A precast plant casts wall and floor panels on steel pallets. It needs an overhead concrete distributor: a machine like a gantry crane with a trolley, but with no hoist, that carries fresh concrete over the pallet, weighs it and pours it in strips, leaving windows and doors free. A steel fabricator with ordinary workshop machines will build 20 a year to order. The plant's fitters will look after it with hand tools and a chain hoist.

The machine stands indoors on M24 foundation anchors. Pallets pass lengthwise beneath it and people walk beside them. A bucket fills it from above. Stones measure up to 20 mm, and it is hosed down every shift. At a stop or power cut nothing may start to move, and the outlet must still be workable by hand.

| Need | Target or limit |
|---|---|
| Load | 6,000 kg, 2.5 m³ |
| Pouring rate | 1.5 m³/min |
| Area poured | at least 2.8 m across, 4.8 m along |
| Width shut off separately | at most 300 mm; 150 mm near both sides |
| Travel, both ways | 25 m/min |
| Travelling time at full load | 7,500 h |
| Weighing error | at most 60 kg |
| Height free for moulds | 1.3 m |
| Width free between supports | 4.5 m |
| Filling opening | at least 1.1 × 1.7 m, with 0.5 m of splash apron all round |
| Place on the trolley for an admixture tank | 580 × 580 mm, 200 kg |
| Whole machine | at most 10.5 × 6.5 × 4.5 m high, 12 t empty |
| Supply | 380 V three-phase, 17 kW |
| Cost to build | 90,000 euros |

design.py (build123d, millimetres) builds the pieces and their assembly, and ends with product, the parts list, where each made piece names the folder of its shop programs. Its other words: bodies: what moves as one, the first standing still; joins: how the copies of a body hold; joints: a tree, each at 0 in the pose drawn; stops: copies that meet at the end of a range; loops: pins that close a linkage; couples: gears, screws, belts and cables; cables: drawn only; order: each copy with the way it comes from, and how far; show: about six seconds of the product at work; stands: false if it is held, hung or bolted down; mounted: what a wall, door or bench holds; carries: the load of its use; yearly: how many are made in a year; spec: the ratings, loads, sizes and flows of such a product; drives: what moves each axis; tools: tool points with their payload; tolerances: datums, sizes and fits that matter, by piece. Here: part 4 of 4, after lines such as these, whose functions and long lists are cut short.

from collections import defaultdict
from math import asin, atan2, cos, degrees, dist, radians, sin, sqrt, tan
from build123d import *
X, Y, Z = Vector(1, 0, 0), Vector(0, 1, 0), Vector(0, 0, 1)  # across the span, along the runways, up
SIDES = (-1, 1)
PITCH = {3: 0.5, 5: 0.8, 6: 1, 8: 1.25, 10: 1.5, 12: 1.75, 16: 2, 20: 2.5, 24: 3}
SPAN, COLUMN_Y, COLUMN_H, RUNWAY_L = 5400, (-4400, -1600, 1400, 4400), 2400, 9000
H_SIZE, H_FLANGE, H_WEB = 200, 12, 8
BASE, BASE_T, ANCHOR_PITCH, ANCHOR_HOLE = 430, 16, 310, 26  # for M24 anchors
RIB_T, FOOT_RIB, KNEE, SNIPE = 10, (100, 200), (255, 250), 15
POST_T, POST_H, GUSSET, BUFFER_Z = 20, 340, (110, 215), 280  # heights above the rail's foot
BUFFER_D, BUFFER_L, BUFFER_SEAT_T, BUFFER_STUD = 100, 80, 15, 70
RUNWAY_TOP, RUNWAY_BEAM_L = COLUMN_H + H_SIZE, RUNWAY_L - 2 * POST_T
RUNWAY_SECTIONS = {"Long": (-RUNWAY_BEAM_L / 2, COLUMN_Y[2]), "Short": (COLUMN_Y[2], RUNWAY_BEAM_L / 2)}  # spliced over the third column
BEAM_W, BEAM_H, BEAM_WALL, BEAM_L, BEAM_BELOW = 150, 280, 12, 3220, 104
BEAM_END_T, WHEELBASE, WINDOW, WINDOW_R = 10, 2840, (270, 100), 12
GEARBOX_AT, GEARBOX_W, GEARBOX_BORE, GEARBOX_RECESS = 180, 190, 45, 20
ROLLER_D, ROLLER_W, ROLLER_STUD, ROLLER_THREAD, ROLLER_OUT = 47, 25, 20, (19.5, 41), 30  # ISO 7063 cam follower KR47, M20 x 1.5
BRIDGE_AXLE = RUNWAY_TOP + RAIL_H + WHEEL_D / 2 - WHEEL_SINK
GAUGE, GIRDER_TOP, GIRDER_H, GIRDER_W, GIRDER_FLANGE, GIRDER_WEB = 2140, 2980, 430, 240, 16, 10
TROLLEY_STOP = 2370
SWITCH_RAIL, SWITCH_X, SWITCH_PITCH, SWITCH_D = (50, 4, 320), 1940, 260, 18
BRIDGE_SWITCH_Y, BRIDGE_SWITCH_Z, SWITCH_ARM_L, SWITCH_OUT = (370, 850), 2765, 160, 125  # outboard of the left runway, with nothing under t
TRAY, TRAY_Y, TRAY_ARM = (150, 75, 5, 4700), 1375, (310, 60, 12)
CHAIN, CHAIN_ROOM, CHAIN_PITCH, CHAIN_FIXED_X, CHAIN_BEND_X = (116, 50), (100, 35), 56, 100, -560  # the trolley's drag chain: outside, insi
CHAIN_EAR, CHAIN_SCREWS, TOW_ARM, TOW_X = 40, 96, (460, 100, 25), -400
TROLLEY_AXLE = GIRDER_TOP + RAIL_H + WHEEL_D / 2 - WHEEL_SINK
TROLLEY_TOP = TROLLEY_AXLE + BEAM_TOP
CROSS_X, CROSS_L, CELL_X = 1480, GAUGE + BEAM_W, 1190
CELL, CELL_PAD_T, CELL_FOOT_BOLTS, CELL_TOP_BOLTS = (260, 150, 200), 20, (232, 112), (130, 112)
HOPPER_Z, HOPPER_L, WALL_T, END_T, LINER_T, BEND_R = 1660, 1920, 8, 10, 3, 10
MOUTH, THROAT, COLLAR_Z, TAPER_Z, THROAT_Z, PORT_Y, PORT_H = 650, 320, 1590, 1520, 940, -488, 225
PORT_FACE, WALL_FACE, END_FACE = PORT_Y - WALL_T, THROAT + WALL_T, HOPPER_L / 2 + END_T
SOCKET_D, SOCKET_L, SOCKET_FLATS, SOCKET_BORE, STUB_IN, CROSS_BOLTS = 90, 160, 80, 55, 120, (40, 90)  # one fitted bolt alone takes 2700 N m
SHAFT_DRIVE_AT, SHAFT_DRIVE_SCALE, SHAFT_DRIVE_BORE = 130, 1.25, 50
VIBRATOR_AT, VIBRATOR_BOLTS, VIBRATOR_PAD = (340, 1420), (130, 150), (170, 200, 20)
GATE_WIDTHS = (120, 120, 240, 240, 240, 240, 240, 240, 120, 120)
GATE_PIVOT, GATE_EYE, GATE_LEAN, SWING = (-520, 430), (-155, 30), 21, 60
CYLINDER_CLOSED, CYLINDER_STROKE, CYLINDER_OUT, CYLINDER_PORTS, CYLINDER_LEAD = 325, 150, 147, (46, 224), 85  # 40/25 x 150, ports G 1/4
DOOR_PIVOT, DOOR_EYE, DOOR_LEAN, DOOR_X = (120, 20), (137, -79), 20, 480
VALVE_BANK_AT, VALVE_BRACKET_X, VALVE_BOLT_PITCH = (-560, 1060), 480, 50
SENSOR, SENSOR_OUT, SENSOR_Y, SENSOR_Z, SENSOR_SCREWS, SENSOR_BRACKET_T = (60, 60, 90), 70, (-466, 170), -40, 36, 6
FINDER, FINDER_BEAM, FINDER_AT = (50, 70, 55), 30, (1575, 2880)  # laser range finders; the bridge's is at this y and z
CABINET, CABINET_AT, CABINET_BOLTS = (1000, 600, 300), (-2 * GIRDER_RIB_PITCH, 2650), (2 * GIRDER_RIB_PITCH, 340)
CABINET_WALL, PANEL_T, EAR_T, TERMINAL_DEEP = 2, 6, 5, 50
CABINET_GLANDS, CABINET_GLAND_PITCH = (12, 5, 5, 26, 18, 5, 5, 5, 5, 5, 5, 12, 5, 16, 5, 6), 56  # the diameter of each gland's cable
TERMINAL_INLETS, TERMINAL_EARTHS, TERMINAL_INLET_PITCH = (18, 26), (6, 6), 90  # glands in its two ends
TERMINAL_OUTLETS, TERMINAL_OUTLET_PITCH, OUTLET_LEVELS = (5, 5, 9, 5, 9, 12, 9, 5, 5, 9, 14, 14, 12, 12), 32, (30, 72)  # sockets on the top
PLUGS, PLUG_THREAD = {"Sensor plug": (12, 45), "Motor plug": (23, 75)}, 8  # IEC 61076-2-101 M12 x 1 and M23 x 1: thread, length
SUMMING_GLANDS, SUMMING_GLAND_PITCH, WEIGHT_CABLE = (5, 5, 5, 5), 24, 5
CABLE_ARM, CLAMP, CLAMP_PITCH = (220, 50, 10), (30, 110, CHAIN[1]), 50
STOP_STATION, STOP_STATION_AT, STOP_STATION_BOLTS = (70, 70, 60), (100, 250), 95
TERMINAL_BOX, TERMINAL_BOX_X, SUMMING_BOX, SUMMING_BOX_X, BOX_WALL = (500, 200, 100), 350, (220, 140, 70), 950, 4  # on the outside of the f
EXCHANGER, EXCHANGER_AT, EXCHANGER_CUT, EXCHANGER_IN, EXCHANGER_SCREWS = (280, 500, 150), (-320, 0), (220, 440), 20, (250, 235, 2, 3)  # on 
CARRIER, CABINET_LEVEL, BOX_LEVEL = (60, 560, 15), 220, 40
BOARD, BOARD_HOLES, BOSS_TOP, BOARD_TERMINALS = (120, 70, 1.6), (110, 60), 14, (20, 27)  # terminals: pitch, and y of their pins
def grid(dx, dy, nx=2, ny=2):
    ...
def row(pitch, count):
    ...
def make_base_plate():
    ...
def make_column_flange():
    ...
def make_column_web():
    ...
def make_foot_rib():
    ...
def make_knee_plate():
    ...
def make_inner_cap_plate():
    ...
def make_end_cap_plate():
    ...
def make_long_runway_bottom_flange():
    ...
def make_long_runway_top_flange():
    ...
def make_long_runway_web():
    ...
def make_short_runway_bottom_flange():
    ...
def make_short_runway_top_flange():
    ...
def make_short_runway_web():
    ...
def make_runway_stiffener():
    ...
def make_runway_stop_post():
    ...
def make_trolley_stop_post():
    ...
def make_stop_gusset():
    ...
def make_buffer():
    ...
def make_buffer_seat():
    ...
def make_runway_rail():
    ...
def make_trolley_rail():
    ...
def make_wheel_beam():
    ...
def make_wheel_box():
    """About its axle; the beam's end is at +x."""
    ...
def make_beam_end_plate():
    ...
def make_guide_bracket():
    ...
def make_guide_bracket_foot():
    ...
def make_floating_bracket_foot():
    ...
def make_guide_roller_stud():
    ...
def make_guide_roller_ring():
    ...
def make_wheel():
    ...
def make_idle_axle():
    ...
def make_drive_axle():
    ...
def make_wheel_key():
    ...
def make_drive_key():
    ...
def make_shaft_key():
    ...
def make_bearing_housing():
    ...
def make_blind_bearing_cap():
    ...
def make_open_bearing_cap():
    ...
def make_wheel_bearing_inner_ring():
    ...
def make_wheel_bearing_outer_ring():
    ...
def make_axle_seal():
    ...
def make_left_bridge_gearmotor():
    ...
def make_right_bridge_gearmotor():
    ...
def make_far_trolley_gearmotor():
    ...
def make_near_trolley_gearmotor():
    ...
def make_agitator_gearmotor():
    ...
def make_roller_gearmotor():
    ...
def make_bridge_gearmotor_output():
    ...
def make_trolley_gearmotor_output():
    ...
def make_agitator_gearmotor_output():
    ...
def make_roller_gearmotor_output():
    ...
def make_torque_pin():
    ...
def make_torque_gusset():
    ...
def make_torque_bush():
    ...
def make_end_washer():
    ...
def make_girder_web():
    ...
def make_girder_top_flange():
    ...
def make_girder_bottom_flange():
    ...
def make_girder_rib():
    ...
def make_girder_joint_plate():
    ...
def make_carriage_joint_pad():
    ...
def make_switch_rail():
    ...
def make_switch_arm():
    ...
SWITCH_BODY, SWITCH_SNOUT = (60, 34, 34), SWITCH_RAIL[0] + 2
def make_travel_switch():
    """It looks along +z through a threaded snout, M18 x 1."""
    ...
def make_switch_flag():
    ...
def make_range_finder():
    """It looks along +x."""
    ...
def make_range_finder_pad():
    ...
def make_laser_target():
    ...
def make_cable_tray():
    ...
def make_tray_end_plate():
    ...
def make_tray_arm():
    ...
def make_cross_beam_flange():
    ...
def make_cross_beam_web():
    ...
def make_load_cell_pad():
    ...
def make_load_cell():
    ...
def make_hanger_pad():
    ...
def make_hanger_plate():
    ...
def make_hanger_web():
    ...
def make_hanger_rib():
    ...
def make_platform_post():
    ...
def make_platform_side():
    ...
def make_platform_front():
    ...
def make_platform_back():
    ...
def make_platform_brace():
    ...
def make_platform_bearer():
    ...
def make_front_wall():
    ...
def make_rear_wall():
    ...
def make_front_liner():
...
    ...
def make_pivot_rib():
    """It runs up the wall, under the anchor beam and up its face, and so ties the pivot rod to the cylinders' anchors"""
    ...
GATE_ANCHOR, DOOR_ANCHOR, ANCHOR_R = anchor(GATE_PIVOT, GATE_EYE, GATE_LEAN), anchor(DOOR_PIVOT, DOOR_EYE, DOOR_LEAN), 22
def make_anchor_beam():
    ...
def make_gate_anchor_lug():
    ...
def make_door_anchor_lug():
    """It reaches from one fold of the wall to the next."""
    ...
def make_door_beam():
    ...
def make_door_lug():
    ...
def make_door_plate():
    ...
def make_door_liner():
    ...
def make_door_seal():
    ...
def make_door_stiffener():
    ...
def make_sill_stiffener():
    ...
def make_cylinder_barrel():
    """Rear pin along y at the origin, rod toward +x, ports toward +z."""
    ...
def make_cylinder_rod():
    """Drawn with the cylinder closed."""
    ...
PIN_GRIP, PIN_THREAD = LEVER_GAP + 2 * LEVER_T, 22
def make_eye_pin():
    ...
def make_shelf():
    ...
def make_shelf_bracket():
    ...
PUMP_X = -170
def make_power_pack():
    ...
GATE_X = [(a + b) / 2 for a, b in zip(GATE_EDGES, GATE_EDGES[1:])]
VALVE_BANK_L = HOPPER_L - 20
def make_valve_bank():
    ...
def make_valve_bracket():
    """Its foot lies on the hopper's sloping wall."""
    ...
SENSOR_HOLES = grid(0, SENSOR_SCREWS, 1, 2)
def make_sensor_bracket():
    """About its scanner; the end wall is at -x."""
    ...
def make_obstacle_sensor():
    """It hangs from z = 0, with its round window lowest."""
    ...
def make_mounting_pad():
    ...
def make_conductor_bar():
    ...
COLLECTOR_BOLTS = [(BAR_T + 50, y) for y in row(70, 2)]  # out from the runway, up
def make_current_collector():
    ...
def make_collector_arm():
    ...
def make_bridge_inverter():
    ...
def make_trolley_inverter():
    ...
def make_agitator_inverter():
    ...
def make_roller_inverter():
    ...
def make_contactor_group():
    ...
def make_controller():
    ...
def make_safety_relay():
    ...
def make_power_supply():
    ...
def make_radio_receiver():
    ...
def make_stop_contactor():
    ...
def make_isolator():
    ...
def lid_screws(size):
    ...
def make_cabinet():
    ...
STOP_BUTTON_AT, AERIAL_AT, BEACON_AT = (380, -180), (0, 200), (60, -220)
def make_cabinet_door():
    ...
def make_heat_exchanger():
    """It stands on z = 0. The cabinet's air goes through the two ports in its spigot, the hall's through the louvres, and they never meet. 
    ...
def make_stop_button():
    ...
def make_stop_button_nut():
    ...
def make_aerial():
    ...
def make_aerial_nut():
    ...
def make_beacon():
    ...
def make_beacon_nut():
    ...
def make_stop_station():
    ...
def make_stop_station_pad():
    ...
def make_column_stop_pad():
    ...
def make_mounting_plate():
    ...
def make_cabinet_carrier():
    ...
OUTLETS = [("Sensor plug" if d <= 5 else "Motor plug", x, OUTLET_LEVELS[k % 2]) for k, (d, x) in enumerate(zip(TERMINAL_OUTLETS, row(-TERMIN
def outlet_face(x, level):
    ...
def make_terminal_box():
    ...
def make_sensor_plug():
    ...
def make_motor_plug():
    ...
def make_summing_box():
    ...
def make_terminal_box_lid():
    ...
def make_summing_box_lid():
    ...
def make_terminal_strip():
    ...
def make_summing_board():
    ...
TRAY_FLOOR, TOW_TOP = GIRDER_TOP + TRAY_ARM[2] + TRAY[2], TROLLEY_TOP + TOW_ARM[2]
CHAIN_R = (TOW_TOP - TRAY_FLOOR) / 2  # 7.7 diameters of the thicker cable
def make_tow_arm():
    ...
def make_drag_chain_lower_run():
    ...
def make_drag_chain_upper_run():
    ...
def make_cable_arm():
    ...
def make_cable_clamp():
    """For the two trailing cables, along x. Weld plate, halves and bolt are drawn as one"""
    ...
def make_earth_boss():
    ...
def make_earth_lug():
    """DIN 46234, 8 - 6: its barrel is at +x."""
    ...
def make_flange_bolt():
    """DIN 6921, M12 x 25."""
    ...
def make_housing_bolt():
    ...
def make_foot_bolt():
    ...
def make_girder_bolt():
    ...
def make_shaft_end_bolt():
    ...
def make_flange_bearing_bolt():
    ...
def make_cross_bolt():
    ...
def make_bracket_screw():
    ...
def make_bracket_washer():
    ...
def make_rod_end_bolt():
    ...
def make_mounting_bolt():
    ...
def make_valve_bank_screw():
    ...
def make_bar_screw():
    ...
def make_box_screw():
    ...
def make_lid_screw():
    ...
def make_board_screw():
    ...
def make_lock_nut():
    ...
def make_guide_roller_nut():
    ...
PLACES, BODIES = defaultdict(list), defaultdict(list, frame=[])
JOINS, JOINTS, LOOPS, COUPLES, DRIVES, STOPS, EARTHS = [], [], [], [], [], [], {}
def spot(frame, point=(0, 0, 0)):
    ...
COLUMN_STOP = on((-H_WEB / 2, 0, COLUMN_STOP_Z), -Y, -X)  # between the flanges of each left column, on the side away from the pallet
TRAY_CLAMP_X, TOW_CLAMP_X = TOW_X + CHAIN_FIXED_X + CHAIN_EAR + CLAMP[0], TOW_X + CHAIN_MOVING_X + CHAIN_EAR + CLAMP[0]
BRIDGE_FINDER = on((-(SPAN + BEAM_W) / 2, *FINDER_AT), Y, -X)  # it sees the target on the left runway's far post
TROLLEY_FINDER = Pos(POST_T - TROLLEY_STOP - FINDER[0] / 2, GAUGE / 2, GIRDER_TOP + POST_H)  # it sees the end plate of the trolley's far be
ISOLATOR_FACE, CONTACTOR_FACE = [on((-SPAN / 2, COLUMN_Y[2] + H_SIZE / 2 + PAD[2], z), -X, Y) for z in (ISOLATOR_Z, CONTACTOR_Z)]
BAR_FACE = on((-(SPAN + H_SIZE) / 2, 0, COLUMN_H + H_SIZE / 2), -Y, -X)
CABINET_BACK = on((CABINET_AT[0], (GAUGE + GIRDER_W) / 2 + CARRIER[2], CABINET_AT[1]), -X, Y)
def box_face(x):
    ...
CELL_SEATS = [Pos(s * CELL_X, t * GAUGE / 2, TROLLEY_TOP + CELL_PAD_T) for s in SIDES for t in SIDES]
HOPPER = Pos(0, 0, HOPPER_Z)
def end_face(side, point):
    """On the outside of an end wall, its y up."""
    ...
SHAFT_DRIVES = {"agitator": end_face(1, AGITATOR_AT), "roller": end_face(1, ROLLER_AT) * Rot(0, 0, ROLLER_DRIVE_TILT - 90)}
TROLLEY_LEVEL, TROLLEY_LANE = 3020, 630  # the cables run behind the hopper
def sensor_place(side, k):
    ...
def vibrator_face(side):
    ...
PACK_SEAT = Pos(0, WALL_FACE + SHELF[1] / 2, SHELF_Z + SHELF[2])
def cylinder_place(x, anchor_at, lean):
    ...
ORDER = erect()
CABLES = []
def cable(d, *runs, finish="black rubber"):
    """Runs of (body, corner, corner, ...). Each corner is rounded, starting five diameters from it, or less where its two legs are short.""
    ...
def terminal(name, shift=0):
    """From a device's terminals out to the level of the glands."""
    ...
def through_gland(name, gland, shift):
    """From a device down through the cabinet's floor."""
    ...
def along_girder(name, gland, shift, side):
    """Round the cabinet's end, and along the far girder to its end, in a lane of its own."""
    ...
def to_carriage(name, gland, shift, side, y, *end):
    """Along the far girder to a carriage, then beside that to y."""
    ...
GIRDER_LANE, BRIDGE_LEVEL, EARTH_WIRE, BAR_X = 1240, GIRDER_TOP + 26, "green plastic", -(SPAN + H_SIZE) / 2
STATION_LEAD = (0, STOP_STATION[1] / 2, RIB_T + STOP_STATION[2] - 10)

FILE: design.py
def wire_site():
    x, y, z = spot(ISOLATOR_FACE, (0, -80, 100 - TERMINAL_DEEP))
    _, floor, high = spot(CONTACTOR_FACE, (0, -80, 130 - TERMINAL_DEEP))
    out = floor + 110
    cable(16, ("frame", (x - 260, y + 40, 0), (x - 260, y + 40, z - 200), (x - 260, y + 160, z - 200), (x - 25, y + 160, z - 200), (x - 25, y + 160, z), (x - 25, y, z)))
    cable(16, ("frame", (x + 20, y, z), (x + 20, out, z), (x + 55, out, high), (x + 55, floor, high)))
    cable(16, ("frame", (x - 55, floor, high), (x - 55, out, high), (BAR_X - 65, out, high), (BAR_X - 65, out, COLUMN_H - 150), (BAR_X - 15, out, COLUMN_H + 40)))
    cable(6, ("frame", (x + 50, y, z), (x + 50, y + 30, z), (x + 50, y + 30, z - 80), *EARTHS["column"]), finish=EARTH_WIRE)
    for k, (column_y, terminal_x) in enumerate(zip(COLUMN_Y, row(16, 4))):  # up between the flanges, and along the runway's edge
        start, edge, level, down = spot(Pos(-SPAN / 2, column_y, 0) * COLUMN_STOP, STATION_LEAD), BAR_X - 5, COLUMN_H + 4 + 8 * k, out + 40 + 10 * k
        cable(7, ("frame", start, (*start[:2], COLUMN_H - 150), (edge, column_y, COLUMN_H - 80), (edge, column_y, level), (edge, down, level), (edge, down, high), (x + terminal_x, down, high), (x + terminal_x, floor, high)))

def wire_bridge():
    near = -(GAUGE + GIRDER_W + SWITCH_RAIL[0]) / 2
    start = through_gland("Contactor group", 15, 45)
    cable(CABINET_GLANDS[15], ("bridge", *start, (EARTHS["bridge"][0][0], GIRDER_LANE, start[-1][2]), (EARTHS["bridge"][0][0], GIRDER_LANE, EARTHS["bridge"][0][2]), *EARTHS["bridge"]), finish=EARTH_WIRE)
    to_carriage("Contactor group", 13, 0, -1, -40, (BAR_X - 75, -40, BRIDGE_LEVEL), spot(BAR_FACE, (40, 60, 75)))
    for side, gland in ((-1, 11), (1, 0)):
        box = (side * (SPAN / 2 - GEARBOX_AT - GEARBOX_W - 20), 60 - WHEELBASE / 2, BRIDGE_AXLE + 385)
        to_carriage("Bridge inverter", gland, 20 * side, side, near - 30, (box[0], near - 30, BRIDGE_LEVEL), (box[0], near - 30, box[2]), box)
        for k, dx in enumerate(row(SWITCH_PITCH, 2)):
            x, z = side * (SWITCH_X + dx), GIRDER_TOP - SWITCH_RAIL[0] / 2 - SWITCH_BODY[2]
            to_carriage("Controller", gland + side * (k + 1), side * (20 + 15 * k), side, near, (side * 2200, near, BRIDGE_LEVEL), (side * 2200, near, z - 50 + 10 * k), (x, near, z - 50 + 10 * k), (x, near, z))
    for k, y in enumerate(s * y for s in SIDES for y in BRIDGE_SWITCH_Y):
        x = -(SPAN + BEAM_W) / 2 - SWITCH_OUT
        to_carriage("Controller", 5 + k, 50 + 10 * k, -1, y, (x, y, BRIDGE_LEVEL), (x, y, BRIDGE_SWITCH_Z + SWITCH_RAIL[0] / 2 + SWITCH_BODY[2]))
    x, y, z = spot(BRIDGE_FINDER, (0, -FINDER[1] / 2, RIB_T + FINDER[2] - 12))
    to_carriage("Controller", 12, 95, -1, y, (x, y, BRIDGE_LEVEL), (x, y, z))
    start, (x, y, z) = along_girder("Controller", 14, 110, -1), spot(TROLLEY_FINDER, (0, FINDER[1] / 2, RIB_T + FINDER[2] - 12))
    cable(CABINET_GLANDS[14], ("bridge", *start, (*start[-1][:2], BRIDGE_LEVEL + 60), (x - 45, y + 90, BRIDGE_LEVEL + 60), (x - 45, y + 90, z), (x, y + 50, z), (x, y, z)))
    for name, shift, at, deep in (("Safety relay", 0, STOP_BUTTON_AT, 45), ("Power supply", 30, (EXCHANGER_AT[0], 190), EXCHANGER_IN), ("Radio receiver", 25, AERIAL_AT, 15), ("Controller", -90, BEACON_AT, 15)):
        start, end = terminal(name, shift)[0], spot(CABINET_BACK, (*at, CABINET[2] + CABINET_WALL - deep))
        level = end[1] - (85 if name == "Power supply" else 50)  # the heat exchanger's passes behind the others
        cable(5, ("bridge", start, (start[0], level, start[2]), (end[0], level, end[2]), end))
    for a, b in (("Contactor group", "Roller inverter"), ("Roller inverter", "Agitator inverter"), ("Agitator inverter", "Trolley inverter"), ("Trolley inverter", "Bridge inverter"),
                 ("Contactor group", "Power supply"), ("Power supply", "Safety relay"), ("Safety relay", "Controller"), ("Radio receiver", "Power supply")):
        cable(8, ("bridge", *terminal(a, -12), *terminal(b, 12)[::-1]))


def end_entry(end, k):
    """From the terminals out through a gland in the terminal box's end that faces the tow arm (1), or in the other (-1)."""
    y = row(TERMINAL_INLET_PITCH, 2)[k]
    return [spot(box_face(TERMINAL_BOX_X), (end * x, y * f, BOX_LEVEL)) for x, f in ((120, 0.5), (200, 1), (TERMINAL_BOX[0] / 2 + 84, 1))]


def trailing_cables():
    """Through the drag chain, and clamped at both its ends."""
    floor, top, bend = TRAY_FLOOR + CHAIN[1] / 2, TOW_TOP + CHAIN[1] / 2, TOW_X + CHAIN_BEND_X
    near, middle = CHAIN_R * tan(radians(22.5)), (floor + top) / 2
    for k, (name, gland, shift) in enumerate((("Contactor group", 3, -45), ("Controller", 4, -112))):
        start, y, entry = through_gland(name, gland, shift), TRAY_Y + row(CLAMP_PITCH, 2)[k], end_entry(1, 1 - k)
        outside, up = TRAY_Y + 220 + 30 * k, TRAY_CLAMP_X + 500
        cable(CABINET_GLANDS[gland], ("bridge", *start, (up, outside, start[-1][2]), (up, outside, floor + 130), (up, y, floor + 130), (TRAY_CLAMP_X + 160, y, floor), (TRAY_CLAMP_X, y, floor)),
              ("trolley", (bend - near, y, floor), (bend - CHAIN_R, y, middle - near), (bend - CHAIN_R, y, middle + near), (bend - near, y, top), (TOW_CLAMP_X + 150, y, top), *entry[::-1]))


def from_terminal_box(k, *corners):
    """From the terminals to a socket; and from its plug over the beam and down to a lane behind the hopper."""
    (name, x, level), face, d = OUTLETS[k], box_face(TERMINAL_BOX_X), TERMINAL_OUTLETS[k]
    cable(5, ("trolley", spot(face, (0.8 * x, 22, BOX_LEVEL)), spot(face, (0.8 * x, 40, BOX_LEVEL)), spot(face, (x, 78, level)), spot(face, (x, TERMINAL_BOX[1] / 2 - BOX_WALL, level))))
    x, y, z = spot(face * Location(outlet_face(x, level)), (0, 0, PLUGS[name][1]))
    over, inside, lane = TROLLEY_TOP + 110, (GAUGE - BEAM_W) / 2 - 50, TROLLEY_LANE + 14 * min(k, len(OUTLETS) - 1 - k)
    cable(d, ("trolley", (x, y, z), (x, y, over), (x, inside, over), (x, inside, TROLLEY_LEVEL), (x, lane, TROLLEY_LEVEL), (corners[0][0], lane, TROLLEY_LEVEL), *corners))


def wire_trolley():
    level, motor_y, motor_z = TROLLEY_LEVEL, GAUGE / 2 - GEARBOX_AT - GEARBOX_W - 40, TROLLEY_AXLE - 385
    from_terminal_box(13, (WHEELBASE / 2, motor_y - 120, level - 60), (WHEELBASE / 2, motor_y - 120, motor_z), (WHEELBASE / 2, motor_y, motor_z))
    from_terminal_box(12, (WHEELBASE / 2 + 50, 120 - motor_y, level), (WHEELBASE / 2, 120 - motor_y, motor_z), (WHEELBASE / 2, -motor_y, motor_z))
    for k, face in zip((11, 10), SHAFT_DRIVES.values()):
        x, y, z = spot(HOPPER * face, (0, 385 * SHAFT_DRIVE_SCALE, SHAFT_DRIVE_AT + GEARBOX_W * SHAFT_DRIVE_SCALE + 40))
        from_terminal_box(k, (x + 115, y, level), (x + 115, y, z), (x, y, z))
    for k, point in ((5, (PUMP_X, 160, 576)), (6, (190, 80, 396))):
        x, y, z = spot(HOPPER * PACK_SEAT, point)
        from_terminal_box(k, (x, y, level - 90), (x, y, z))
    x, y, z = spot(HOPPER, (-VALVE_BANK_L / 2, VALVE_BANK_AT[0], VALVE_BANK_AT[1] + 35))
    from_terminal_box(4, (x - 300, y, level), (x - 300, y, z), (x, y, z))
    x, y, z = spot(HOPPER * end_face(-1, STOP_STATION_AT), STATION_LEAD)
    from_terminal_box(3, (x, 500, level - 120), (x, 500, z + 115), (x, y, z + 115), (x, y, z))
    for side, outlets in ((-1, (2, 1, 0)), (1, (9, 8, 7))):
        x, y, z = spot(HOPPER * vibrator_face(side), (50 * side, -75, VIBRATOR_PAD[2] + 70))
        from_terminal_box(outlets[0], (x, y + 100, z), (x, y, z))
        for k in range(2):
            x, y, z = spot(HOPPER * sensor_place(side, k) * Pos(0, side * SENSOR[1] / 2, 0), (0, 0, -30))
            down, across_z = 470 + 12 * k, (2560, 2090)[k]
            from_terminal_box(outlets[k + 1], (x, down, level - 120), (x, down, across_z), (x, y + 40, across_z), (x, y + 40, z), (x, y, z))
    cable(TERMINAL_EARTHS[0], ("trolley", *end_entry(-1, 0)[:2], spot(box_face(TERMINAL_BOX_X), (-TERMINAL_BOX[0] / 2 - 40, -TERMINAL_INLET_PITCH / 2, BOX_LEVEL)), Vector(EARTHS["trolley"][0]) + X * 25, EARTHS["trolley"][1]), finish=EARTH_WIRE)
    entry, (before, lug) = end_entry(-1, 1), EARTHS["hopper"]
    cable(TERMINAL_EARTHS[1], ("trolley", *entry, (*entry[-1][:2], before[2]), before, lug), finish=EARTH_WIRE)
    face = box_face(SUMMING_BOX_X)
    terminals = [spot(face, (x, BOARD_TERMINALS[1], BOSS_TOP + BOARD[2])) for x in row(BOARD_TERMINALS[0], 5)]
    for k, seat in zip((2, 3, 0, 1), CELL_SEATS):
        x, y, z = spot(seat, (-CELL[0] / 2 * seat.position.X / CELL_X, 0, 35))
        gland_x, gland_y, _ = spot(face, (row(SUMMING_GLAND_PITCH, len(SUMMING_GLANDS))[k], 0, BOX_LEVEL))
        over = [(gland_x, y, z)] if y > 0 else [(x * 0.96, y, z), (x * 0.96, -y - 50, z), (gland_x, -y - 50 * (x < 0), z)]
        cable(SUMMING_GLANDS[k], ("trolley", (x, y, z), *over, (gland_x, gland_y, z), (gland_x, gland_y, terminals[k][2] + 32), (terminals[k][0], gland_y, terminals[k][2]), terminals[k]))
    (x, y, z), (box_x, _, box_z) = spot(face, (0, -BOARD_TERMINALS[1], BOX_LEVEL)), spot(box_face(TERMINAL_BOX_X), (0, -22, BOX_LEVEL))
    cable(WEIGHT_CABLE, ("trolley", terminals[4], (terminals[4][0], y + 10, terminals[4][2]), (x, y, z), (x, y, box_z - 130), (box_x, y, box_z - 130), (box_x, y, box_z)))


def hoses():
    def port(x, at, lean, k, out):
        return spot(HOPPER * cylinder_place(x, at, lean), ((*CYLINDER_PORTS, CYLINDER_LEAD)[k], 0, 35 + out))

    y, z = VALVE_BANK_AT[0], VALVE_BANK_AT[1] + HOPPER_Z
    for n, x in enumerate(GATE_X):  # they rise behind the anchor pin: one hose between its lugs, the other and the sensor's lead beside them
        barrel, (_, lane, low) = f"gate {n + 1} barrel", port(x, GATE_ANCHOR, GATE_LEAN, 0, 55)
        cable(10, (barrel, port(x, GATE_ANCHOR, GATE_LEAN, 0, 0), (x, lane, low)), ("trolley", (x, lane, z + 25), (x, y + 40, z + 25)))
        cable(10, (barrel, port(x, GATE_ANCHOR, GATE_LEAN, 1, 0), port(x, GATE_ANCHOR, GATE_LEAN, 1, 110)), ("trolley", (x + 40, lane, low - 30), (x + 40, lane, z + 25), (x + 40, y + 40, z + 25)))
        cable(5, (barrel, port(x, GATE_ANCHOR, GATE_LEAN, 2, 0), port(x, GATE_ANCHOR, GATE_LEAN, 2, 45)), ("trolley", (x - 40, lane, low - 15), (x - 40, lane, z + 25), (x - 40, y + 40, z + 25)))
    for name, x in (("left door barrel", -DOOR_X), ("right door barrel", DOOR_X)):
        block = spot(HOPPER * PACK_SEAT, (190, 100, 350 + x / 16))
        cable(5, (name, port(x, DOOR_ANCHOR, DOOR_LEAN, 2, 0), port(x, DOOR_ANCHOR, DOOR_LEAN, 2, 290)), ("trolley", (x * 0.9, block[1] + 140, block[2]), (block[0], block[1] + 140, block[2]), block))
    for k, side in enumerate(SIDES):
        for name, x in (("left door barrel", -DOOR_X), ("right door barrel", DOOR_X)):
            block = spot(HOPPER * PACK_SEAT, (190 + 30 * side, 100, 350 + x / 24))
            cable(10, (name, port(x, DOOR_ANCHOR, DOOR_LEAN, k, 0), port(x, DOOR_ANCHOR, DOOR_LEAN, k, 330 + 80 * k)), ("trolley", (x, block[1] + 170, block[2]), (block[0], block[1] + 170, block[2]), block))
        tank, x = spot(HOPPER * PACK_SEAT, (-270, 40 * side, 270)), -END_FACE - 130 - 20 * k
        cable(16, ("trolley", tank, (x, tank[1], tank[2]), (x, y + 22 * side, tank[2] + 130), (x, y + 22 * side, z + 14), (-VALVE_BANK_L / 2, y + 22 * side, z + 14)))


wire_site()
wire_bridge()
trailing_cables()
wire_trolley()
hoses()


def copies(name, piece):
    return [at * piece for at in PLACES[name]]


if __name__ == "__main__":
    assembly = Compound(children=[
        *copies("Long runway bottom flange", make_long_runway_bottom_flange()),  # Long runway bottom flange
        *copies("Long runway web", make_long_runway_web()),  # Long runway web
        *copies("Long runway top flange", make_long_runway_top_flange()),  # Long runway top flange
        *copies("Runway stiffener", make_runway_stiffener()),  # Runway stiffener
        *copies("Runway stop post", make_runway_stop_post()),  # Runway stop post
        *copies("Stop gusset", make_stop_gusset()),  # Stop gusset
        *copies("Mounting pad", make_mounting_pad()),  # Mounting pad
        *copies("Switch flag", make_switch_flag()),  # Switch flag
        *copies("Laser target", make_laser_target()),  # Laser target
        *copies("Short runway bottom flange", make_short_runway_bottom_flange()),  # Short runway bottom flange
        *copies("Short runway web", make_short_runway_web()),  # Short runway web
        *copies("Short runway top flange", make_short_runway_top_flange()),  # Short runway top flange
        *copies("Runway rail", make_runway_rail()),  # Runway rail
        *copies("Buffer seat", make_buffer_seat()),  # Buffer seat
        *copies("Buffer", make_buffer()),  # Buffer
        *copies("Base plate", make_base_plate()),  # Base plate
        *copies("Column web", make_column_web()),  # Column web
        *copies("Column flange", make_column_flange()),  # Column flange
        *copies("Foot rib", make_foot_rib()),  # Foot rib
        *copies("End cap plate", make_end_cap_plate()),  # End cap plate
        *copies("Knee plate", make_knee_plate()),  # Knee plate
        *copies("Inner cap plate", make_inner_cap_plate()),  # Inner cap plate
        *copies("Earth boss", make_earth_boss()),  # Earth boss
        *copies("Earth lug", make_earth_lug()),  # Earth lug
        *copies("Box screw", make_box_screw()),  # Box screw
        *copies("Flange bolt", make_flange_bolt()),  # Flange bolt
        *copies("Isolator", make_isolator()),  # Isolator
        *copies("Stop contactor", make_stop_contactor()),  # Stop contactor
        *copies("Column stop pad", make_column_stop_pad()),  # Column stop pad
        *copies("Conductor bar", make_conductor_bar()),  # Conductor bar
        *copies("Bar screw", make_bar_screw()),  # Bar screw
        *copies("Wheel beam", make_wheel_beam()),  # Wheel beam
        *copies("Wheel box", make_wheel_box()),  # Wheel box
        *copies("Beam end plate", make_beam_end_plate()),  # Beam end plate
        *copies("Torque pin", make_torque_pin()),  # Torque pin
        *copies("Girder bottom flange", make_girder_bottom_flange()),  # Girder bottom flange
        *copies("Girder web", make_girder_web()),  # Girder web
        *copies("Girder top flange", make_girder_top_flange()),  # Girder top flange
        *copies("Girder rib", make_girder_rib()),  # Girder rib
        *copies("Girder joint plate", make_girder_joint_plate()),  # Girder joint plate
        *copies("Trolley rail", make_trolley_rail()),  # Trolley rail
        *copies("Trolley stop post", make_trolley_stop_post()),  # Trolley stop post
        *copies("Switch rail", make_switch_rail()),  # Switch rail
        *copies("Switch arm", make_switch_arm()),  # Switch arm
        *copies("Range finder pad", make_range_finder_pad()),  # Range finder pad
        *copies("Range finder", make_range_finder()),  # Range finder
        *copies("Travel switch", make_travel_switch()),  # Travel switch
        *copies("Tray arm", make_tray_arm()),  # Tray arm
        *copies("Cable tray", make_cable_tray()),  # Cable tray
        *copies("Tray end plate", make_tray_end_plate()),  # Tray end plate
        *copies("Cable clamp", make_cable_clamp()),  # Cable clamp
        *copies("Cable arm", make_cable_arm()),  # Cable arm
        *copies("Cabinet carrier", make_cabinet_carrier()),  # Cabinet carrier
        *copies("Carriage joint pad", make_carriage_joint_pad()),  # Carriage joint pad
        *copies("Collector arm", make_collector_arm()),  # Collector arm
        *copies("Girder bolt", make_girder_bolt()),  # Girder bolt
        *copies("Wheel", make_wheel()),  # Wheel
        *copies("Drive axle", make_drive_axle()),  # Drive axle
        *copies("Wheel key", make_wheel_key()),  # Wheel key
        *copies("Bearing housing", make_bearing_housing()),  # Bearing housing
        *copies("Wheel bearing inner ring", make_wheel_bearing_inner_ring()),  # Wheel bearing inner ring
        *copies("Wheel bearing outer ring", make_wheel_bearing_outer_ring()),  # Wheel bearing outer ring
        *copies("Open bearing cap", make_open_bearing_cap()),  # Open bearing cap
        *copies("Axle seal", make_axle_seal()),  # Axle seal
        *copies("Housing bolt", make_housing_bolt()),  # Housing bolt
        *copies("Blind bearing cap", make_blind_bearing_cap()),  # Blind bearing cap
        *copies("Idle axle", make_idle_axle()),  # Idle axle
        *copies("Guide bracket", make_guide_bracket()),  # Guide bracket
        *copies("Guide bracket foot", make_guide_bracket_foot()),  # Guide bracket foot
        *copies("Floating bracket foot", make_floating_bracket_foot()),  # Floating bracket foot
        *copies("Bracket washer", make_bracket_washer()),  # Bracket washer
        *copies("Bracket screw", make_bracket_screw()),  # Bracket screw
        *copies("Guide roller stud", make_guide_roller_stud()),  # Guide roller stud
        *copies("Guide roller ring", make_guide_roller_ring()),  # Guide roller ring
        *copies("Guide roller nut", make_guide_roller_nut()),  # Guide roller nut
        *copies("Drive key", make_drive_key()),  # Drive key
        *copies("Torque bush", make_torque_bush()),  # Torque bush
        *copies("Left bridge gearmotor", make_left_bridge_gearmotor()),  # Left bridge gearmotor
        *copies("Bridge gearmotor output", make_bridge_gearmotor_output()),  # Bridge gearmotor output
        *copies("Rod washer", make_rod_washer()),  # Rod washer
        *copies("Rod end bolt", make_rod_end_bolt()),  # Rod end bolt
        *copies("End washer", make_end_washer()),  # End washer
        *copies("Shaft end bolt", make_shaft_end_bolt()),  # Shaft end bolt
        *copies("Right bridge gearmotor", make_right_bridge_gearmotor()),  # Right bridge gearmotor
        *copies("Mounting plate", make_mounting_plate()),  # Mounting plate
        *copies("Bridge inverter", make_bridge_inverter()),  # Bridge inverter
        *copies("Trolley inverter", make_trolley_inverter()),  # Trolley inverter
        *copies("Agitator inverter", make_agitator_inverter()),  # Agitator inverter
        *copies("Roller inverter", make_roller_inverter()),  # Roller inverter
        *copies("Contactor group", make_contactor_group()),  # Contactor group
        *copies("Controller", make_controller()),  # Controller
        *copies("Safety relay", make_safety_relay()),  # Safety relay
        *copies("Power supply", make_power_supply()),  # Power supply
        *copies("Radio receiver", make_radio_receiver()),  # Radio receiver
        *copies("Lid screw", make_lid_screw()),  # Lid screw
        *copies("Cabinet", make_cabinet()),  # Cabinet
        *copies("Mounting bolt", make_mounting_bolt()),  # Mounting bolt
        *copies("Cabinet door", make_cabinet_door()),  # Cabinet door
        *copies("Heat exchanger", make_heat_exchanger()),  # Heat exchanger
        *copies("Stop button", make_stop_button()),  # Stop button
        *copies("Stop button nut", make_stop_button_nut()),  # Stop button nut
        *copies("Aerial", make_aerial()),  # Aerial
        *copies("Aerial nut", make_aerial_nut()),  # Aerial nut
        *copies("Beacon", make_beacon()),  # Beacon
        *copies("Beacon nut", make_beacon_nut()),  # Beacon nut
        *copies("Current collector", make_current_collector()),  # Current collector
        *copies("Cross beam flange", make_cross_beam_flange()),  # Cross beam flange
        *copies("Cross beam web", make_cross_beam_web()),  # Cross beam web
        *copies("Load cell pad", make_load_cell_pad()),  # Load cell pad
        *copies("Hanger pad", make_hanger_pad()),  # Hanger pad
        *copies("Tow arm", make_tow_arm()),  # Tow arm
        *copies("Drag chain lower run", make_drag_chain_lower_run()),  # Drag chain lower run
        *copies("Drag chain upper run", make_drag_chain_upper_run()),  # Drag chain upper run
        *copies("Near trolley gearmotor", make_near_trolley_gearmotor()),  # Near trolley gearmotor
        *copies("Trolley gearmotor output", make_trolley_gearmotor_output()),  # Trolley gearmotor output
        *copies("Far trolley gearmotor", make_far_trolley_gearmotor()),  # Far trolley gearmotor
        *copies("Terminal box", make_terminal_box()),  # Terminal box
        *copies("Terminal strip", make_terminal_strip()),  # Terminal strip
        *copies("Board screw", make_board_screw()),  # Board screw
        *copies("Terminal box lid", make_terminal_box_lid()),  # Terminal box lid
        *copies("Sensor plug", make_sensor_plug()),  # Sensor plug
        *copies("Motor plug", make_motor_plug()),  # Motor plug
        *copies("Summing box", make_summing_box()),  # Summing box
        *copies("Summing board", make_summing_board()),  # Summing board
        *copies("Summing box lid", make_summing_box_lid()),  # Summing box lid
        *copies("Platform back", make_platform_back()),  # Platform back
        *copies("Platform post", make_platform_post()),  # Platform post
        *copies("Platform side", make_platform_side()),  # Platform side
        *copies("Platform brace", make_platform_brace()),  # Platform brace
        *copies("Hanger web", make_hanger_web()),  # Hanger web
        *copies("Hanger plate", make_hanger_plate()),  # Hanger plate
        *copies("Hanger rib", make_hanger_rib()),  # Hanger rib
        *copies("Platform front", make_platform_front()),  # Platform front
        *copies("Platform bearer", make_platform_bearer()),  # Platform bearer
        *copies("End wall", make_end_wall()),  # End wall
        *copies("Collar end", make_collar_end()),  # Collar end
        *copies("End liner", make_end_liner()),  # End liner
        *copies("Seal housing", make_seal_housing()),  # Seal housing
        *copies("Bearing plate", make_bearing_plate()),  # Bearing plate
        *copies("Vibrator beam", make_vibrator_beam()),  # Vibrator beam
        *copies("Vibrator pad", make_vibrator_pad()),  # Vibrator pad
        *copies("Sensor bracket", make_sensor_bracket()),  # Sensor bracket
        *copies("Stop station pad", make_stop_station_pad()),  # Stop station pad
        *copies("Torque gusset", make_torque_gusset()),  # Torque gusset
        *copies("Front wall", make_front_wall()),  # Front wall
        *copies("Collar side", make_collar_side()),  # Collar side
        *copies("Front liner", make_front_liner()),  # Front liner
        *copies("Screen ledge", make_screen_ledge()),  # Screen ledge
        *copies("Collar flange", make_collar_flange()),  # Collar flange
        *copies("Hanging lug", make_hanging_lug()),  # Hanging lug
        *copies("Rim bracket", make_rim_bracket()),  # Rim bracket
        *copies("Pivot rib", make_pivot_rib()),  # Pivot rib
        *copies("Pivot lug", make_pivot_lug()),  # Pivot lug
        *copies("Anchor beam", make_anchor_beam()),  # Anchor beam
        *copies("Gate anchor lug", make_gate_anchor_lug()),  # Gate anchor lug
        *copies("Valve bracket", make_valve_bracket()),  # Valve bracket
        *copies("Rear wall", make_rear_wall()),  # Rear wall
        *copies("Rear liner", make_rear_liner()),  # Rear liner
        *copies("Door beam", make_door_beam()),  # Door beam
        *copies("Door lug", make_door_lug()),  # Door lug
        *copies("Door anchor lug", make_door_anchor_lug()),  # Door anchor lug
        *copies("Shelf bracket", make_shelf_bracket()),  # Shelf bracket
        *copies("Shelf", make_shelf()),  # Shelf
        *copies("Sill", make_sill()),  # Sill
        *copies("Port divider", make_port_divider()),  # Port divider
        *copies("Sill stiffener", make_sill_stiffener()),  # Sill stiffener
        *copies("Pivot boss", make_pivot_boss()),  # Pivot boss
        *copies("Weigh beam bottom flange", make_weigh_beam_bottom_flange()),  # Weigh beam bottom flange
        *copies("Weigh beam web", make_weigh_beam_web()),  # Weigh beam web
        *copies("Weigh beam top flange", make_weigh_beam_top_flange()),  # Weigh beam top flange
        *copies("Eye boss", make_eye_boss()),  # Eye boss
        *copies("Rim end plate", make_rim_end_plate()),  # Rim end plate
        *copies("Rim side plate", make_rim_side_plate()),  # Rim side plate
        *copies("Rim joist", make_rim_joist()),  # Rim joist
        *copies("Rim side tube", make_rim_side_tube()),  # Rim side tube
        *copies("Rim end tube", make_rim_end_tube()),  # Rim end tube
        *copies("Rim corner tube", make_rim_corner_tube()),  # Rim corner tube
        *copies("Eye bolt", make_eye_bolt()),  # Eye bolt
        *copies("Shaft tube", make_shaft_tube()),  # Shaft tube
        *copies("Shaft socket", make_shaft_socket()),  # Shaft socket
        *copies("Roller vane", make_roller_vane()),  # Roller vane
        *copies("Shaft seal", make_shaft_seal()),  # Shaft seal
        *copies("Seal circlip", make_seal_circlip()),  # Seal circlip
        *copies("Grease nipple", make_grease_nipple()),  # Grease nipple
        *copies("Idle stub shaft", make_idle_stub_shaft()),  # Idle stub shaft
        *copies("Flange bearing inner ring", make_flange_bearing_inner_ring()),  # Flange bearing inner ring
        *copies("Flange bearing outer ring", make_flange_bearing_outer_ring()),  # Flange bearing outer ring
        *copies("Flange bearing housing", make_flange_bearing_housing()),  # Flange bearing housing
        *copies("Flange bearing bolt", make_flange_bearing_bolt()),  # Flange bearing bolt
        *copies("Drive stub shaft", make_drive_stub_shaft()),  # Drive stub shaft
        *copies("Cross bolt", make_cross_bolt()),  # Cross bolt
        *copies("Lock nut", make_lock_nut()),  # Lock nut
        *copies("Agitator flight", make_agitator_flight()),  # Agitator flight
        *copies("Door plate", make_door_plate()),  # Door plate
        *copies("Door liner", make_door_liner()),  # Door liner
        *copies("Door seal", make_door_seal()),  # Door seal
        *copies("Door stiffener", make_door_stiffener()),  # Door stiffener
        *copies("Door lever", make_door_lever()),  # Door lever
        *copies("Narrow hub", make_narrow_hub()),  # Narrow hub
        *copies("Pivot bush", make_pivot_bush()),  # Pivot bush
        *copies("Cylinder barrel", make_cylinder_barrel()),  # Cylinder barrel
        *copies("Cylinder rod", make_cylinder_rod()),  # Cylinder rod
        *copies("Eye pin", make_eye_pin()),  # Eye pin
        *copies("Pivot rod", make_pivot_rod()),  # Pivot rod
        *copies("Narrow gate skin", make_narrow_gate_skin()),  # Narrow gate skin
        *copies("Gate lever", make_gate_lever()),  # Gate lever
        *copies("Narrow gate pad", make_narrow_gate_pad()),  # Narrow gate pad
        *copies("Wide gate skin", make_wide_gate_skin()),  # Wide gate skin
        *copies("Wide hub", make_wide_hub()),  # Wide hub
        *copies("Wide gate pad", make_wide_gate_pad()),  # Wide gate pad
        *copies("Stop station", make_stop_station()),  # Stop station
        *copies("Valve bank", make_valve_bank()),  # Valve bank
        *copies("Valve bank screw", make_valve_bank_screw()),  # Valve bank screw
        *copies("Power pack", make_power_pack()),  # Power pack
        *copies("Vibrator", make_vibrator()),  # Vibrator
        *copies("Foot bolt", make_foot_bolt()),  # Foot bolt
        *copies("Obstacle sensor", make_obstacle_sensor()),  # Obstacle sensor
        *copies("Shaft key", make_shaft_key()),  # Shaft key
        *copies("Agitator gearmotor", make_agitator_gearmotor()),  # Agitator gearmotor
        *copies("Agitator gearmotor output", make_agitator_gearmotor_output()),  # Agitator gearmotor output
        *copies("Roller gearmotor", make_roller_gearmotor()),  # Roller gearmotor
        *copies("Roller gearmotor output", make_roller_gearmotor_output()),  # Roller gearmotor output
        *copies("Inlet screen", make_inlet_screen()),  # Inlet screen
        *copies("Load cell", make_load_cell()),  # Load cell
    ])

BLUE, GREY, YELLOW, ORANGE, RED, BLACK = "#1c3f7c paint", "#686c72 paint", "#c8b418 paint", "#d88a28 paint", "#a3262a paint", "#26272a paint"
S235, S355, STAINLESS, BRIGHT = "mild steel S235", "structural steel S355", "stainless steel 304", "bright steel"


def made(material, finish, *names, folder=None):
    return {name: {"folder": folder or name.lower().replace(" ", "_"), "material": material, "finish": finish} for name in names}


def bought(what, material, finish, grams, threads=()):
    return {"bought": what, "material": material, "finish": finish, "grams": grams, **({"threads": list(threads)} if threads else {})}


def thread(male, d, start, end, pitch=None):
    return {"male": male, "d": d, "pitch": pitch or PITCH[d], "from": list(start), "to": list(end)}


def tapped(d, points, z, deep):
    return [thread(False, d, (x, y, z), (x, y, z - deep)) for x, y in points]


def box_threads(size, bosses):
    return tapped(5, lid_screws(size), size[2], 16) + tapped(3, grid(*BOARD_HOLES) if bosses else [], BOSS_TOP, 9)


BRIDGE_UNIT = "helical-bevel gear motor, three-phase induction, 1.5 kW 380 V 1400 rpm, ratio 44:1, 425 N m out, hollow shaft 45, spring brake, encoder"
TROLLEY_UNIT = "helical-bevel gear motor, three-phase induction, 0.75 kW 380 V 1400 rpm, ratio 44:1, 213 N m out, hollow shaft 45, spring brake, encoder"
AGITATOR_UNIT = "helical-bevel gear motor, three-phase induction, 4 kW 380 V 1440 rpm, ratio 60:1, hollow shaft 50"
ROLLER_UNIT = "helical-bevel gear motor, three-phase induction, 4 kW 380 V 1440 rpm, ratio 40:1, hollow shaft 50, encoder"
CHAIN_UNIT = "drag chain 100 x 35 inside, bend radius 200, 32 links, with end brackets"
CYLINDER_UNIT = "hydraulic cylinder 40/25 x 150, eye ends for 20 mm pins, 180 bar, with built-in stroke sensor"
BEARING_UNIT, FLANGE_UNIT, FOLLOWER_UNIT = "ball bearing 6310-2RS, 50 x 110 x 27", "piloted flange bearing unit UCFC212, shaft 60, spigot 135", "cam follower KR47, stud M20 x 1.5"

PIECES = {
    **made(S355, BLUE, "Base plate"),
    **made(S235, BLUE, "Column flange", "Column web", "Foot rib", "Knee plate", "Inner cap plate", "End cap plate", "Cable tray", "Tray end plate", "Tray arm", "Hanger plate", "Hanger web", "Hanger rib",
           "Platform post", "Platform side", "Platform front", "Platform back", "Platform brace", "Platform bearer"),

    **made(S355, GREY, *[f"{name} runway {flat}" for name in RUNWAY_SECTIONS for flat in ("bottom flange", "web", "top flange")],
           "Weigh beam bottom flange", "Collar side", "Collar end", "Collar flange", "Hanging lug", "Inlet screen", "Runway stop post", "Trolley stop post", "Stop gusset"),
    **made(S235, GREY, "Runway stiffener", "Switch rail", "Switch arm", "Switch flag", "Laser target", "Mounting pad", "Rim bracket", "Rim side plate", "Rim end plate",
           "Rim side tube", "Rim end tube", "Rim corner tube", "Rim joist", "Eye boss", "Cable arm"),
    **made(S355, YELLOW, "Girder web", "Girder top flange", "Girder rib", "Girder joint plate"),
    **made(S235, YELLOW, "Girder bottom flange", "Cabinet carrier", "Guide bracket", "Guide bracket foot", "Floating bracket foot"),
    **made(S355, ORANGE, "Wheel beam", "Wheel box", "Beam end plate", "Carriage joint pad", "Cross beam flange", "Cross beam web"),
    **made(S355, GREY, "Weigh beam top flange", folder="cross_beam_flange"),
    **made(S355, GREY, "Weigh beam web", folder="cross_beam_web"),
    **made(S235, ORANGE, "Load cell pad", "Hanger pad", "Collector arm", "Tow arm"),
    **made(S355, BLACK, "Bearing housing", "Blind bearing cap", "Open bearing cap", "Torque pin", "Seal housing", "Bearing plate"),
    **made(S235, BLACK, "Buffer seat"),
    **made(S235, RED, "Front wall", "Rear wall", "End wall", "Vibrator pad", "Sensor bracket", "Valve bracket", "Shelf", "Shelf bracket", "Wide gate skin", "Narrow gate skin", "Door plate", "Door stiffener",
           "Torque gusset", "Stop station pad"),
    **made(S235, BLUE, "Column stop pad", folder="stop_station_pad"),
    **made(S235, GREY, "Range finder pad", folder="stop_station_pad"),
    **made(S355, RED, "Pivot lug", "Pivot rib", "Gate anchor lug", "Door anchor lug", "Door lug", "Gate lever", "Door lever", "Wide hub", "Narrow hub", "Anchor beam", "Vibrator beam", "Pivot boss"),
    **made(S355, RED, "Door beam", "Sill stiffener", folder="door_beam"),
    **made(STAINLESS, "stainless steel", "Front liner", "Rear liner", "End liner", "Door liner", "Screen ledge", "Sill", "Port divider", "Pivot rod", "Earth boss"),  # 309L wire where they are welded to carbon steel
    **made("steel C45", "blackened steel", "Wheel"),
    **made("alloy steel 42CrMo4", BRIGHT, "Idle axle", "Drive axle", "Idle stub shaft", "Drive stub shaft"),
    **made(S355, "dark grey paint", "Shaft tube", "Shaft socket"),
    **made("wear steel 450 HB", "dark grey paint", "Roller vane", "Agitator flight"),
    **made(S235, "zinc steel", "End washer", "Rod washer", "Mounting plate"),
    **made("rubber NR", "black rubber", "Wide gate pad", "Narrow gate pad"),
    **made("FR4", "green", "Summing board"),
    "Runway rail": bought(f"light rail 22 kg/m, Q235, {RUNWAY_BEAM_L} long", "mild steel", BLACK, 200000),
    "Trolley rail": bought(f"light rail 22 kg/m, Q235, {2 * (TROLLEY_STOP - POST_T)} long", "mild steel", BLACK, 105000),
    "Buffer": bought("solid rubber crane buffer 100 x 80, 800 J and 63 kN at 40 mm, stud M16 with thread lock", "rubber", "black rubber", 950, [thread(True, 16, (0, 0, 0), (0, 0, -BUFFER_STUD))]),
    "Eye bolt": bought("eye bolt DIN580 M24, 1800 kg, steel C15E, black", "forged steel C15E", "blackened steel", 809, [thread(True, EYE_BOLT_D, (0, 0, -EYE_BOLT_L), (0, 0, 0))]),
    "Guide roller stud": bought(FOLLOWER_UNIT, "bearing steel", BRIGHT, 200, [thread(True, ROLLER_STUD, *[(0, 0, z) for z in ROLLER_THREAD], 1.5)]),
    "Guide roller ring": bought(FOLLOWER_UNIT, "bearing steel", "blackened steel", 190),
    "Wheel bearing inner ring": bought(BEARING_UNIT, "bearing steel", BRIGHT, 380),
    "Wheel bearing outer ring": bought(BEARING_UNIT, "bearing steel", BRIGHT, 700),
    "Flange bearing housing": bought(FLANGE_UNIT, "cast iron", BLACK, 3400),
    "Flange bearing outer ring": bought(FLANGE_UNIT, "bearing steel 100Cr6 with rubber seals", BRIGHT, 825),
    "Flange bearing inner ring": bought(FLANGE_UNIT, "bearing steel 100Cr6", BRIGHT, 675),
    "Axle seal": bought("rotary shaft seal 50 x 72 x 8, type AS, nbr", "rubber", "black rubber", 37),
    "Shaft seal": bought("rotary lip seal 60 x 80 x 8, polyurethane, for slurry", "rubber", "black rubber", 38),
    "Seal circlip": bought("bore circlip DIN 472 80 x 2.5, groove 83.5 x 2.65", "spring steel", "blackened steel", 24),
    "Door seal": bought("frame of closed-cell EPDM sponge strip 15 x 12, corners bonded", "foam", "black rubber", 150),
    "Grease nipple": bought("grease nipple DIN 71412 A M10 x 1", "steel", "zinc steel", 8, [thread(True, NIPPLE_D, (0, 0, 0), (0, 0, -7), 1)]),
    "Wheel key": bought("parallel key DIN6885 A 18 x 11 x 70, steel C45", "steel C45", BRIGHT, 103),
    "Drive key": bought("parallel key DIN6885 A 14 x 9 x 100, steel C45", "steel C45", BRIGHT, 96),
    "Shaft key": bought("parallel key DIN6885 A 14 x 9 x 180, steel C45", "steel C45", BRIGHT, 175),
    "Pivot bush": bought("wrapped composite bush 30 x 34 x 30", "mild steel strip with sintered bronze and PTFE lining", "tin-plated steel", 45),
    "Torque bush": bought("rubber torque arm bush 30 x 60 x 50", "rubber", "black rubber", 250),
    "Left bridge gearmotor": bought(BRIDGE_UNIT, "cast iron", "#c8343a paint", 59000),
    "Right bridge gearmotor": bought(BRIDGE_UNIT, "cast iron", "#c8343a paint", 59000),
    "Bridge gearmotor output": bought(BRIDGE_UNIT, "steel", "blackened steel", 3200),
    "Near trolley gearmotor": bought(TROLLEY_UNIT, "cast iron", "#c8343a paint", 50000),
    "Far trolley gearmotor": bought(TROLLEY_UNIT, "cast iron", "#c8343a paint", 50000),
    "Trolley gearmotor output": bought(TROLLEY_UNIT, "steel", "blackened steel", 3200),
    "Agitator gearmotor": bought(AGITATOR_UNIT, "cast iron", BLACK, 112000),
    "Agitator gearmotor output": bought(AGITATOR_UNIT, "steel", "blackened steel", 3400),
    "Roller gearmotor": bought(ROLLER_UNIT, "cast iron", RED, 112000),
    "Roller gearmotor output": bought(ROLLER_UNIT, "steel", "blackened steel", 3400),
    "Cylinder barrel": bought(CYLINDER_UNIT, "steel", "dark grey paint", 2309),
    "Cylinder rod": bought(CYLINDER_UNIT, "steel, hard chromed", "chrome", 1469),
    "Eye pin": bought("shoulder screw 20 x 50, M16, ISO 7379, 12.9", "steel", "blackened steel", 215, [thread(True, 16, (0, 0, -PIN_GRIP), (0, 0, -PIN_GRIP - PIN_THREAD))]),
    "Cross bolt": bought("shoulder screw 20 x 80, M16, ISO 7379, 12.9", "steel", "blackened steel", 290, [thread(True, 16, (0, 0, -SOCKET_FLATS), (0, 0, -SOCKET_FLATS - PIN_THREAD))]),
    "Flange bolt": bought("hex flange bolt M12 x 25, DIN 6921, 10.9, with thread lock", "steel", "zinc steel", 45, [thread(True, 12, (0, 0, 0), (0, 0, -25))]),
    "Load cell": bought("double-ended shear beam load cell 5 t, 700 ohm, with its mount", "alloy steel", ORANGE, 19000),
    "Vibrator": bought("vibrator motor, three-phase induction, 380 V 0.25 kW 3 kN", "cast iron", RED, 12000),
    "Power pack": bought("hydraulic power pack 380 V 3 kW, 100 bar, 45 l, with relief and unloading valves, pressure switch, oil thermostat, 5 l accumulator on a safety block with gauge "
                         "and normally open dump valve, hand pump, 4/3 door valve with pilot-operated checks, and fieldbus node", "steel", "dark grey paint", 124000),
    "Valve bank": bought("manifold with ten spring-centred 4/3 solenoid valves 24 V 8 W, each with manual override, throttles and pilot-operated check valves, and a fieldbus node with ten stroke inputs",
                         "aluminium", "dark grey paint", 52000),
    "Travel switch": bought("photoelectric travel switch 24 V with background suppression, range 200 mm, M18 x 1", "PBT", "black plastic", 110, [thread(True, SWITCH_D, (0, 0, 0), (0, 0, SWITCH_SNOUT), 1)]),
    "Obstacle sensor": bought("scanning infrared obstacle sensor 24 V, 270 degrees, range 3 m, with warning and stop fields, IP67", "aluminium", "black plastic", 300, tapped(8, SENSOR_HOLES, 0, 12)),
    "Range finder": bought("laser distance sensor 24 V, 0.05 to 12 m, repeats to 2 mm, IP67", "zinc", "black plastic", 250),
    "Isolator": bought("enclosed lockable isolator 380 V 63 A with 40 A fuses", "PC", "light grey plastic", 1800),
    "Stop contactor": bought("enclosed safety relay with two contactors 380 V 40 A, control transformer and reset button", "PC", "light grey plastic", 3600),
    "Conductor bar": bought("shrouded conductor bar, 4 poles, 380 V 60 A, 7000 long", "PVC", "dark grey plastic", 21000),
    "Current collector": bought("sprung current collector, 4 poles, 380 V 60 A", "PA6", "black plastic", 1200, [thread(False, 8, (0, y, z), (16, y, z)) for z, y in COLLECTOR_BOLTS]),
    "Cabinet": bought("steel enclosure 1000 x 600 x 300, IP66, with cable glands and hinge pins", "steel", "light grey paint", 25000, box_threads(CABINET, False)),
    "Cabinet door": bought("gasketed steel door 1000 x 600 on lift-off hinges, IP66", "steel", "light grey paint", 9400),
    "Heat exchanger": bought("air-to-air heat exchanger 24 V 60 W, 20 W/K, IP66, with gasket", "aluminium", "light grey paint", 12000,
                             [thread(False, 5, (x, y, 0), (x, y, 12)) for x, y in grid(*EXCHANGER_SCREWS)]),
    "Stop button": bought("emergency stop button 22 mm, 40 mm head, 2 NC, IP66", "PA6", "red plastic", 60, [thread(True, 22, (0, 0, -CABINET_WALL), (0, 0, -12), 1)]),
    "Stop button nut": bought("panel nut M22 x 1", "PA6", "black plastic", 4, [thread(False, 22, (0, 0, 0), (0, 0, 6), 1)]),
    "Aerial": bought("puck aerial 2.4 GHz, IP66, stud M22 x 1", "ABS", "black plastic", 90, [thread(True, 22, (0, 0, -CABINET_WALL), (0, 0, -15), 1)]),
    "Aerial nut": bought("panel nut M22 x 1", "PA6", "black plastic", 4, [thread(False, 22, (0, 0, 0), (0, 0, 6), 1)]),
    "Beacon": bought("flashing beacon with sounder 24 V, IP66, stud M22 x 1", "PC", "orange plastic", 150, [thread(True, 22, (0, 0, -CABINET_WALL), (0, 0, -15), 1)]),
    "Beacon nut": bought("panel nut M22 x 1", "PA6", "black plastic", 4, [thread(False, 22, (0, 0, 0), (0, 0, 6), 1)]),
    "Stop station": bought("enclosed emergency stop button, 40 mm head, 2 NC, IP66, with cable gland", "PC", "yellow plastic", 220),
    "Drag chain lower run": bought(CHAIN_UNIT, "PA6-GF30", "black plastic", 1200),
    "Drag chain upper run": bought(CHAIN_UNIT, "PA6-GF30", "black plastic", 2000),
    **{name: bought(f"keyed circular plug M{d} x 1, IP67, {rating}", "brass", "nickel", grams, [thread(False, d, (0, 0, 0), (0, 0, PLUG_THREAD + 1), 1)])
       for (name, (d, _)), rating, grams in zip(PLUGS.items(), ("8 pins, 30 V 2 A", "hybrid, 630 V 20 A"), (25, 120))},
    "Cable clamp": bought("twin cable clamp 26 and 18 on a weld plate", "mild steel", "zinc steel", 350),
    "Earth lug": bought("bare ring terminal 6 mm2, M8", "tinned copper", "tin-plated steel", 3),
    "Bridge inverter": bought("frequency inverter with heat sink and fan, 380 V 4 kW 9 A, braking resistor, brake output, two encoder inputs, safe torque off", "PC-ABS", "dark grey plastic", 2600),
    "Trolley inverter": bought("frequency inverter with heat sink and fan, 380 V 2.2 kW 5.5 A, braking resistor, brake output, two encoder inputs, safe torque off", "PC-ABS", "dark grey plastic", 2400),
    "Agitator inverter": bought("frequency inverter with heat sink and fan, 380 V 5.5 kW 13 A, safe torque off", "PC-ABS", "dark grey plastic", 3900),
    "Roller inverter": bought("frequency inverter with heat sink and fan, 380 V 5.5 kW 13 A, encoder input, safe torque off", "PC-ABS", "dark grey plastic", 3900),
    "Contactor group": bought("main contactor 40 A with breakers and starters for pump and vibrators", "PA6", "light grey plastic", 3000),
    "Controller": bought("PLC 24 V with weighing input, fieldbus master, two analogue inputs, 24 inputs and 16 outputs", "PC-ABS", "dark grey plastic", 1100),
    "Radio receiver": bought("radio control receiver 24 V with two-channel stop contacts, and its handset with stop button", "PC-ABS", "yellow plastic", 500),
    "Safety relay": bought("two-channel safety relay 24 V", "PA6", "yellow plastic", 300),
    "Power supply": bought("power supply 380 V to 24 V 20 A", "aluminium", "aluminium", 1500),
    "Terminal box": bought("aluminium enclosure 500 x 200 x 100, IP66, with cable glands and 14 keyed sockets", "aluminium", "light grey paint", 4000,
                           box_threads(TERMINAL_BOX, True) + [thread(True, PLUGS[name][0], *[spot(Location(outlet_face(x, level)), (0, 0, z)) for z in (0, PLUG_THREAD)], 1) for name, x, level in OUTLETS]),
    "Terminal box lid": bought("gasketed aluminium lid 500 x 200", "aluminium", "light grey paint", 540),
    "Summing box": bought("aluminium enclosure 220 x 140 x 70, IP66, with cable glands", "aluminium", "light grey paint", 1100, box_threads(SUMMING_BOX, True)),
    "Summing box lid": bought("gasketed aluminium lid 220 x 140", "aluminium", "light grey paint", 170),
    "Terminal strip": bought("two-tier terminal strip, 70 ways, 500 V 24 A", "PA6", "light grey plastic", 900),
    **{name: {"bought": size} for name, size in {
        "Foot bolt": "ISO4017 M12x35 with thread lock", "Girder bolt": "ISO4017 M20x40 10.9 with thread lock", "Shaft end bolt": "ISO4017 M16x40 with thread lock", "Flange bearing bolt": "ISO4017 M16x40 with thread lock",
        "Rod end bolt": "ISO4017 M10x25 with thread lock", "Mounting bolt": "ISO4017 M10x20 with thread lock", "Valve bank screw": "ISO4762 M10x65 with thread lock", "Bar screw": "ISO4762 M8x20", "Box screw": "ISO4762 M8x14 with nylon patch", "Lid screw": "ISO4762 M5x10",
        "Board screw": "ISO4762 M3x8", "Lock nut": "ISO7040 M16", "Guide roller nut": "ISO4035 M20x1.5 with thread lock", "Bracket washer": "ISO7089 M10"}.items()},
    "Housing bolt": {"bought": "ISO4017 M12x60 with thread lock", "finish": "blackened steel"},
    "Bracket screw": {"bought": "ISO4762 M10x25 12.9 with thread lock", "finish": "blackened steel"},
}

GATES = [f"gate {k + 1}" for k in range(len(GATE_WIDTHS))]
PAYLOAD_KG = 6000  # 2.5 m3 of concrete

product = {
    "name": "Bridge-type concrete distributor (overhead gantry robot)",
    "yearly": 20,
    "pieces": PIECES,
    "bodies": dict(BODIES),
    "joins": JOINS,
    "joints": JOINTS,
    "stops": STOPS,
    "loops": LOOPS,
    "couples": COUPLES,
    "drives": DRIVES,
    "tools": [{"on": "Sill-1", "at": spot(HOPPER, (0, PORT_FACE, 0)), "payload_kg": PAYLOAD_KG}],
    "cables": CABLES,
    "order": ORDER,
    "show": [{"move": {"bridge": -2400, "trolley": -580, "agitator": 180}, "seconds": 1.5},
             {"move": {name: 45 for name in GATES}, "seconds": 0.5},
             {"move": {"bridge": 0, "agitator": 360, "roller": 360}, "seconds": 1.2, "steady": True},
             {"move": {"bridge": 2400, "agitator": 540, "roller": 720, **{name: 0 for name in GATES[3:7]}}, "seconds": 1.2, "steady": True},
             {"move": {"trolley": 580, "agitator": 630, **{name: 45 for name in GATES[3:7]}}, "seconds": 0.8},
             {"move": {"bridge": 0, "agitator": 720, "roller": 1080}, "seconds": 1.2},
             {"move": {"trolley": 0, **{name: 0 for name in GATES}}, "seconds": 0.6}],
    "stands": False,
    # M24 anchors in the foundation hold the base plates; they belong to the building.
    "mounted": [f"Base plate-{k + 1}" for k in range(len(PLACES["Base plate"]))],
    "carries": [{"on": ["Front liner-1", "Rear liner-1"], "newtons": round(PAYLOAD_KG * 9.81)}],
    "tolerances": {"together": [["Shaft socket", "Drive stub shaft"], ["Shaft socket", "Idle stub shaft"]]},
    "spec": {"grams": 10_400_000,
             "size": [None, RUNWAY_L + BASE - H_SIZE, None], "volts": 380, "watts": 17000,
             "flows": [{"of": "concrete", "bar": 0.5, "in": spot(HOPPER, (WIDE / 2, 0, THROAT_Z)), "out": spot(HOPPER, (WIDE / 2, PORT_FACE - 60, -60)), "open": {"gate 6": SWING}, "shut": {"gate 6": 0}, "bore": 100}]},
}
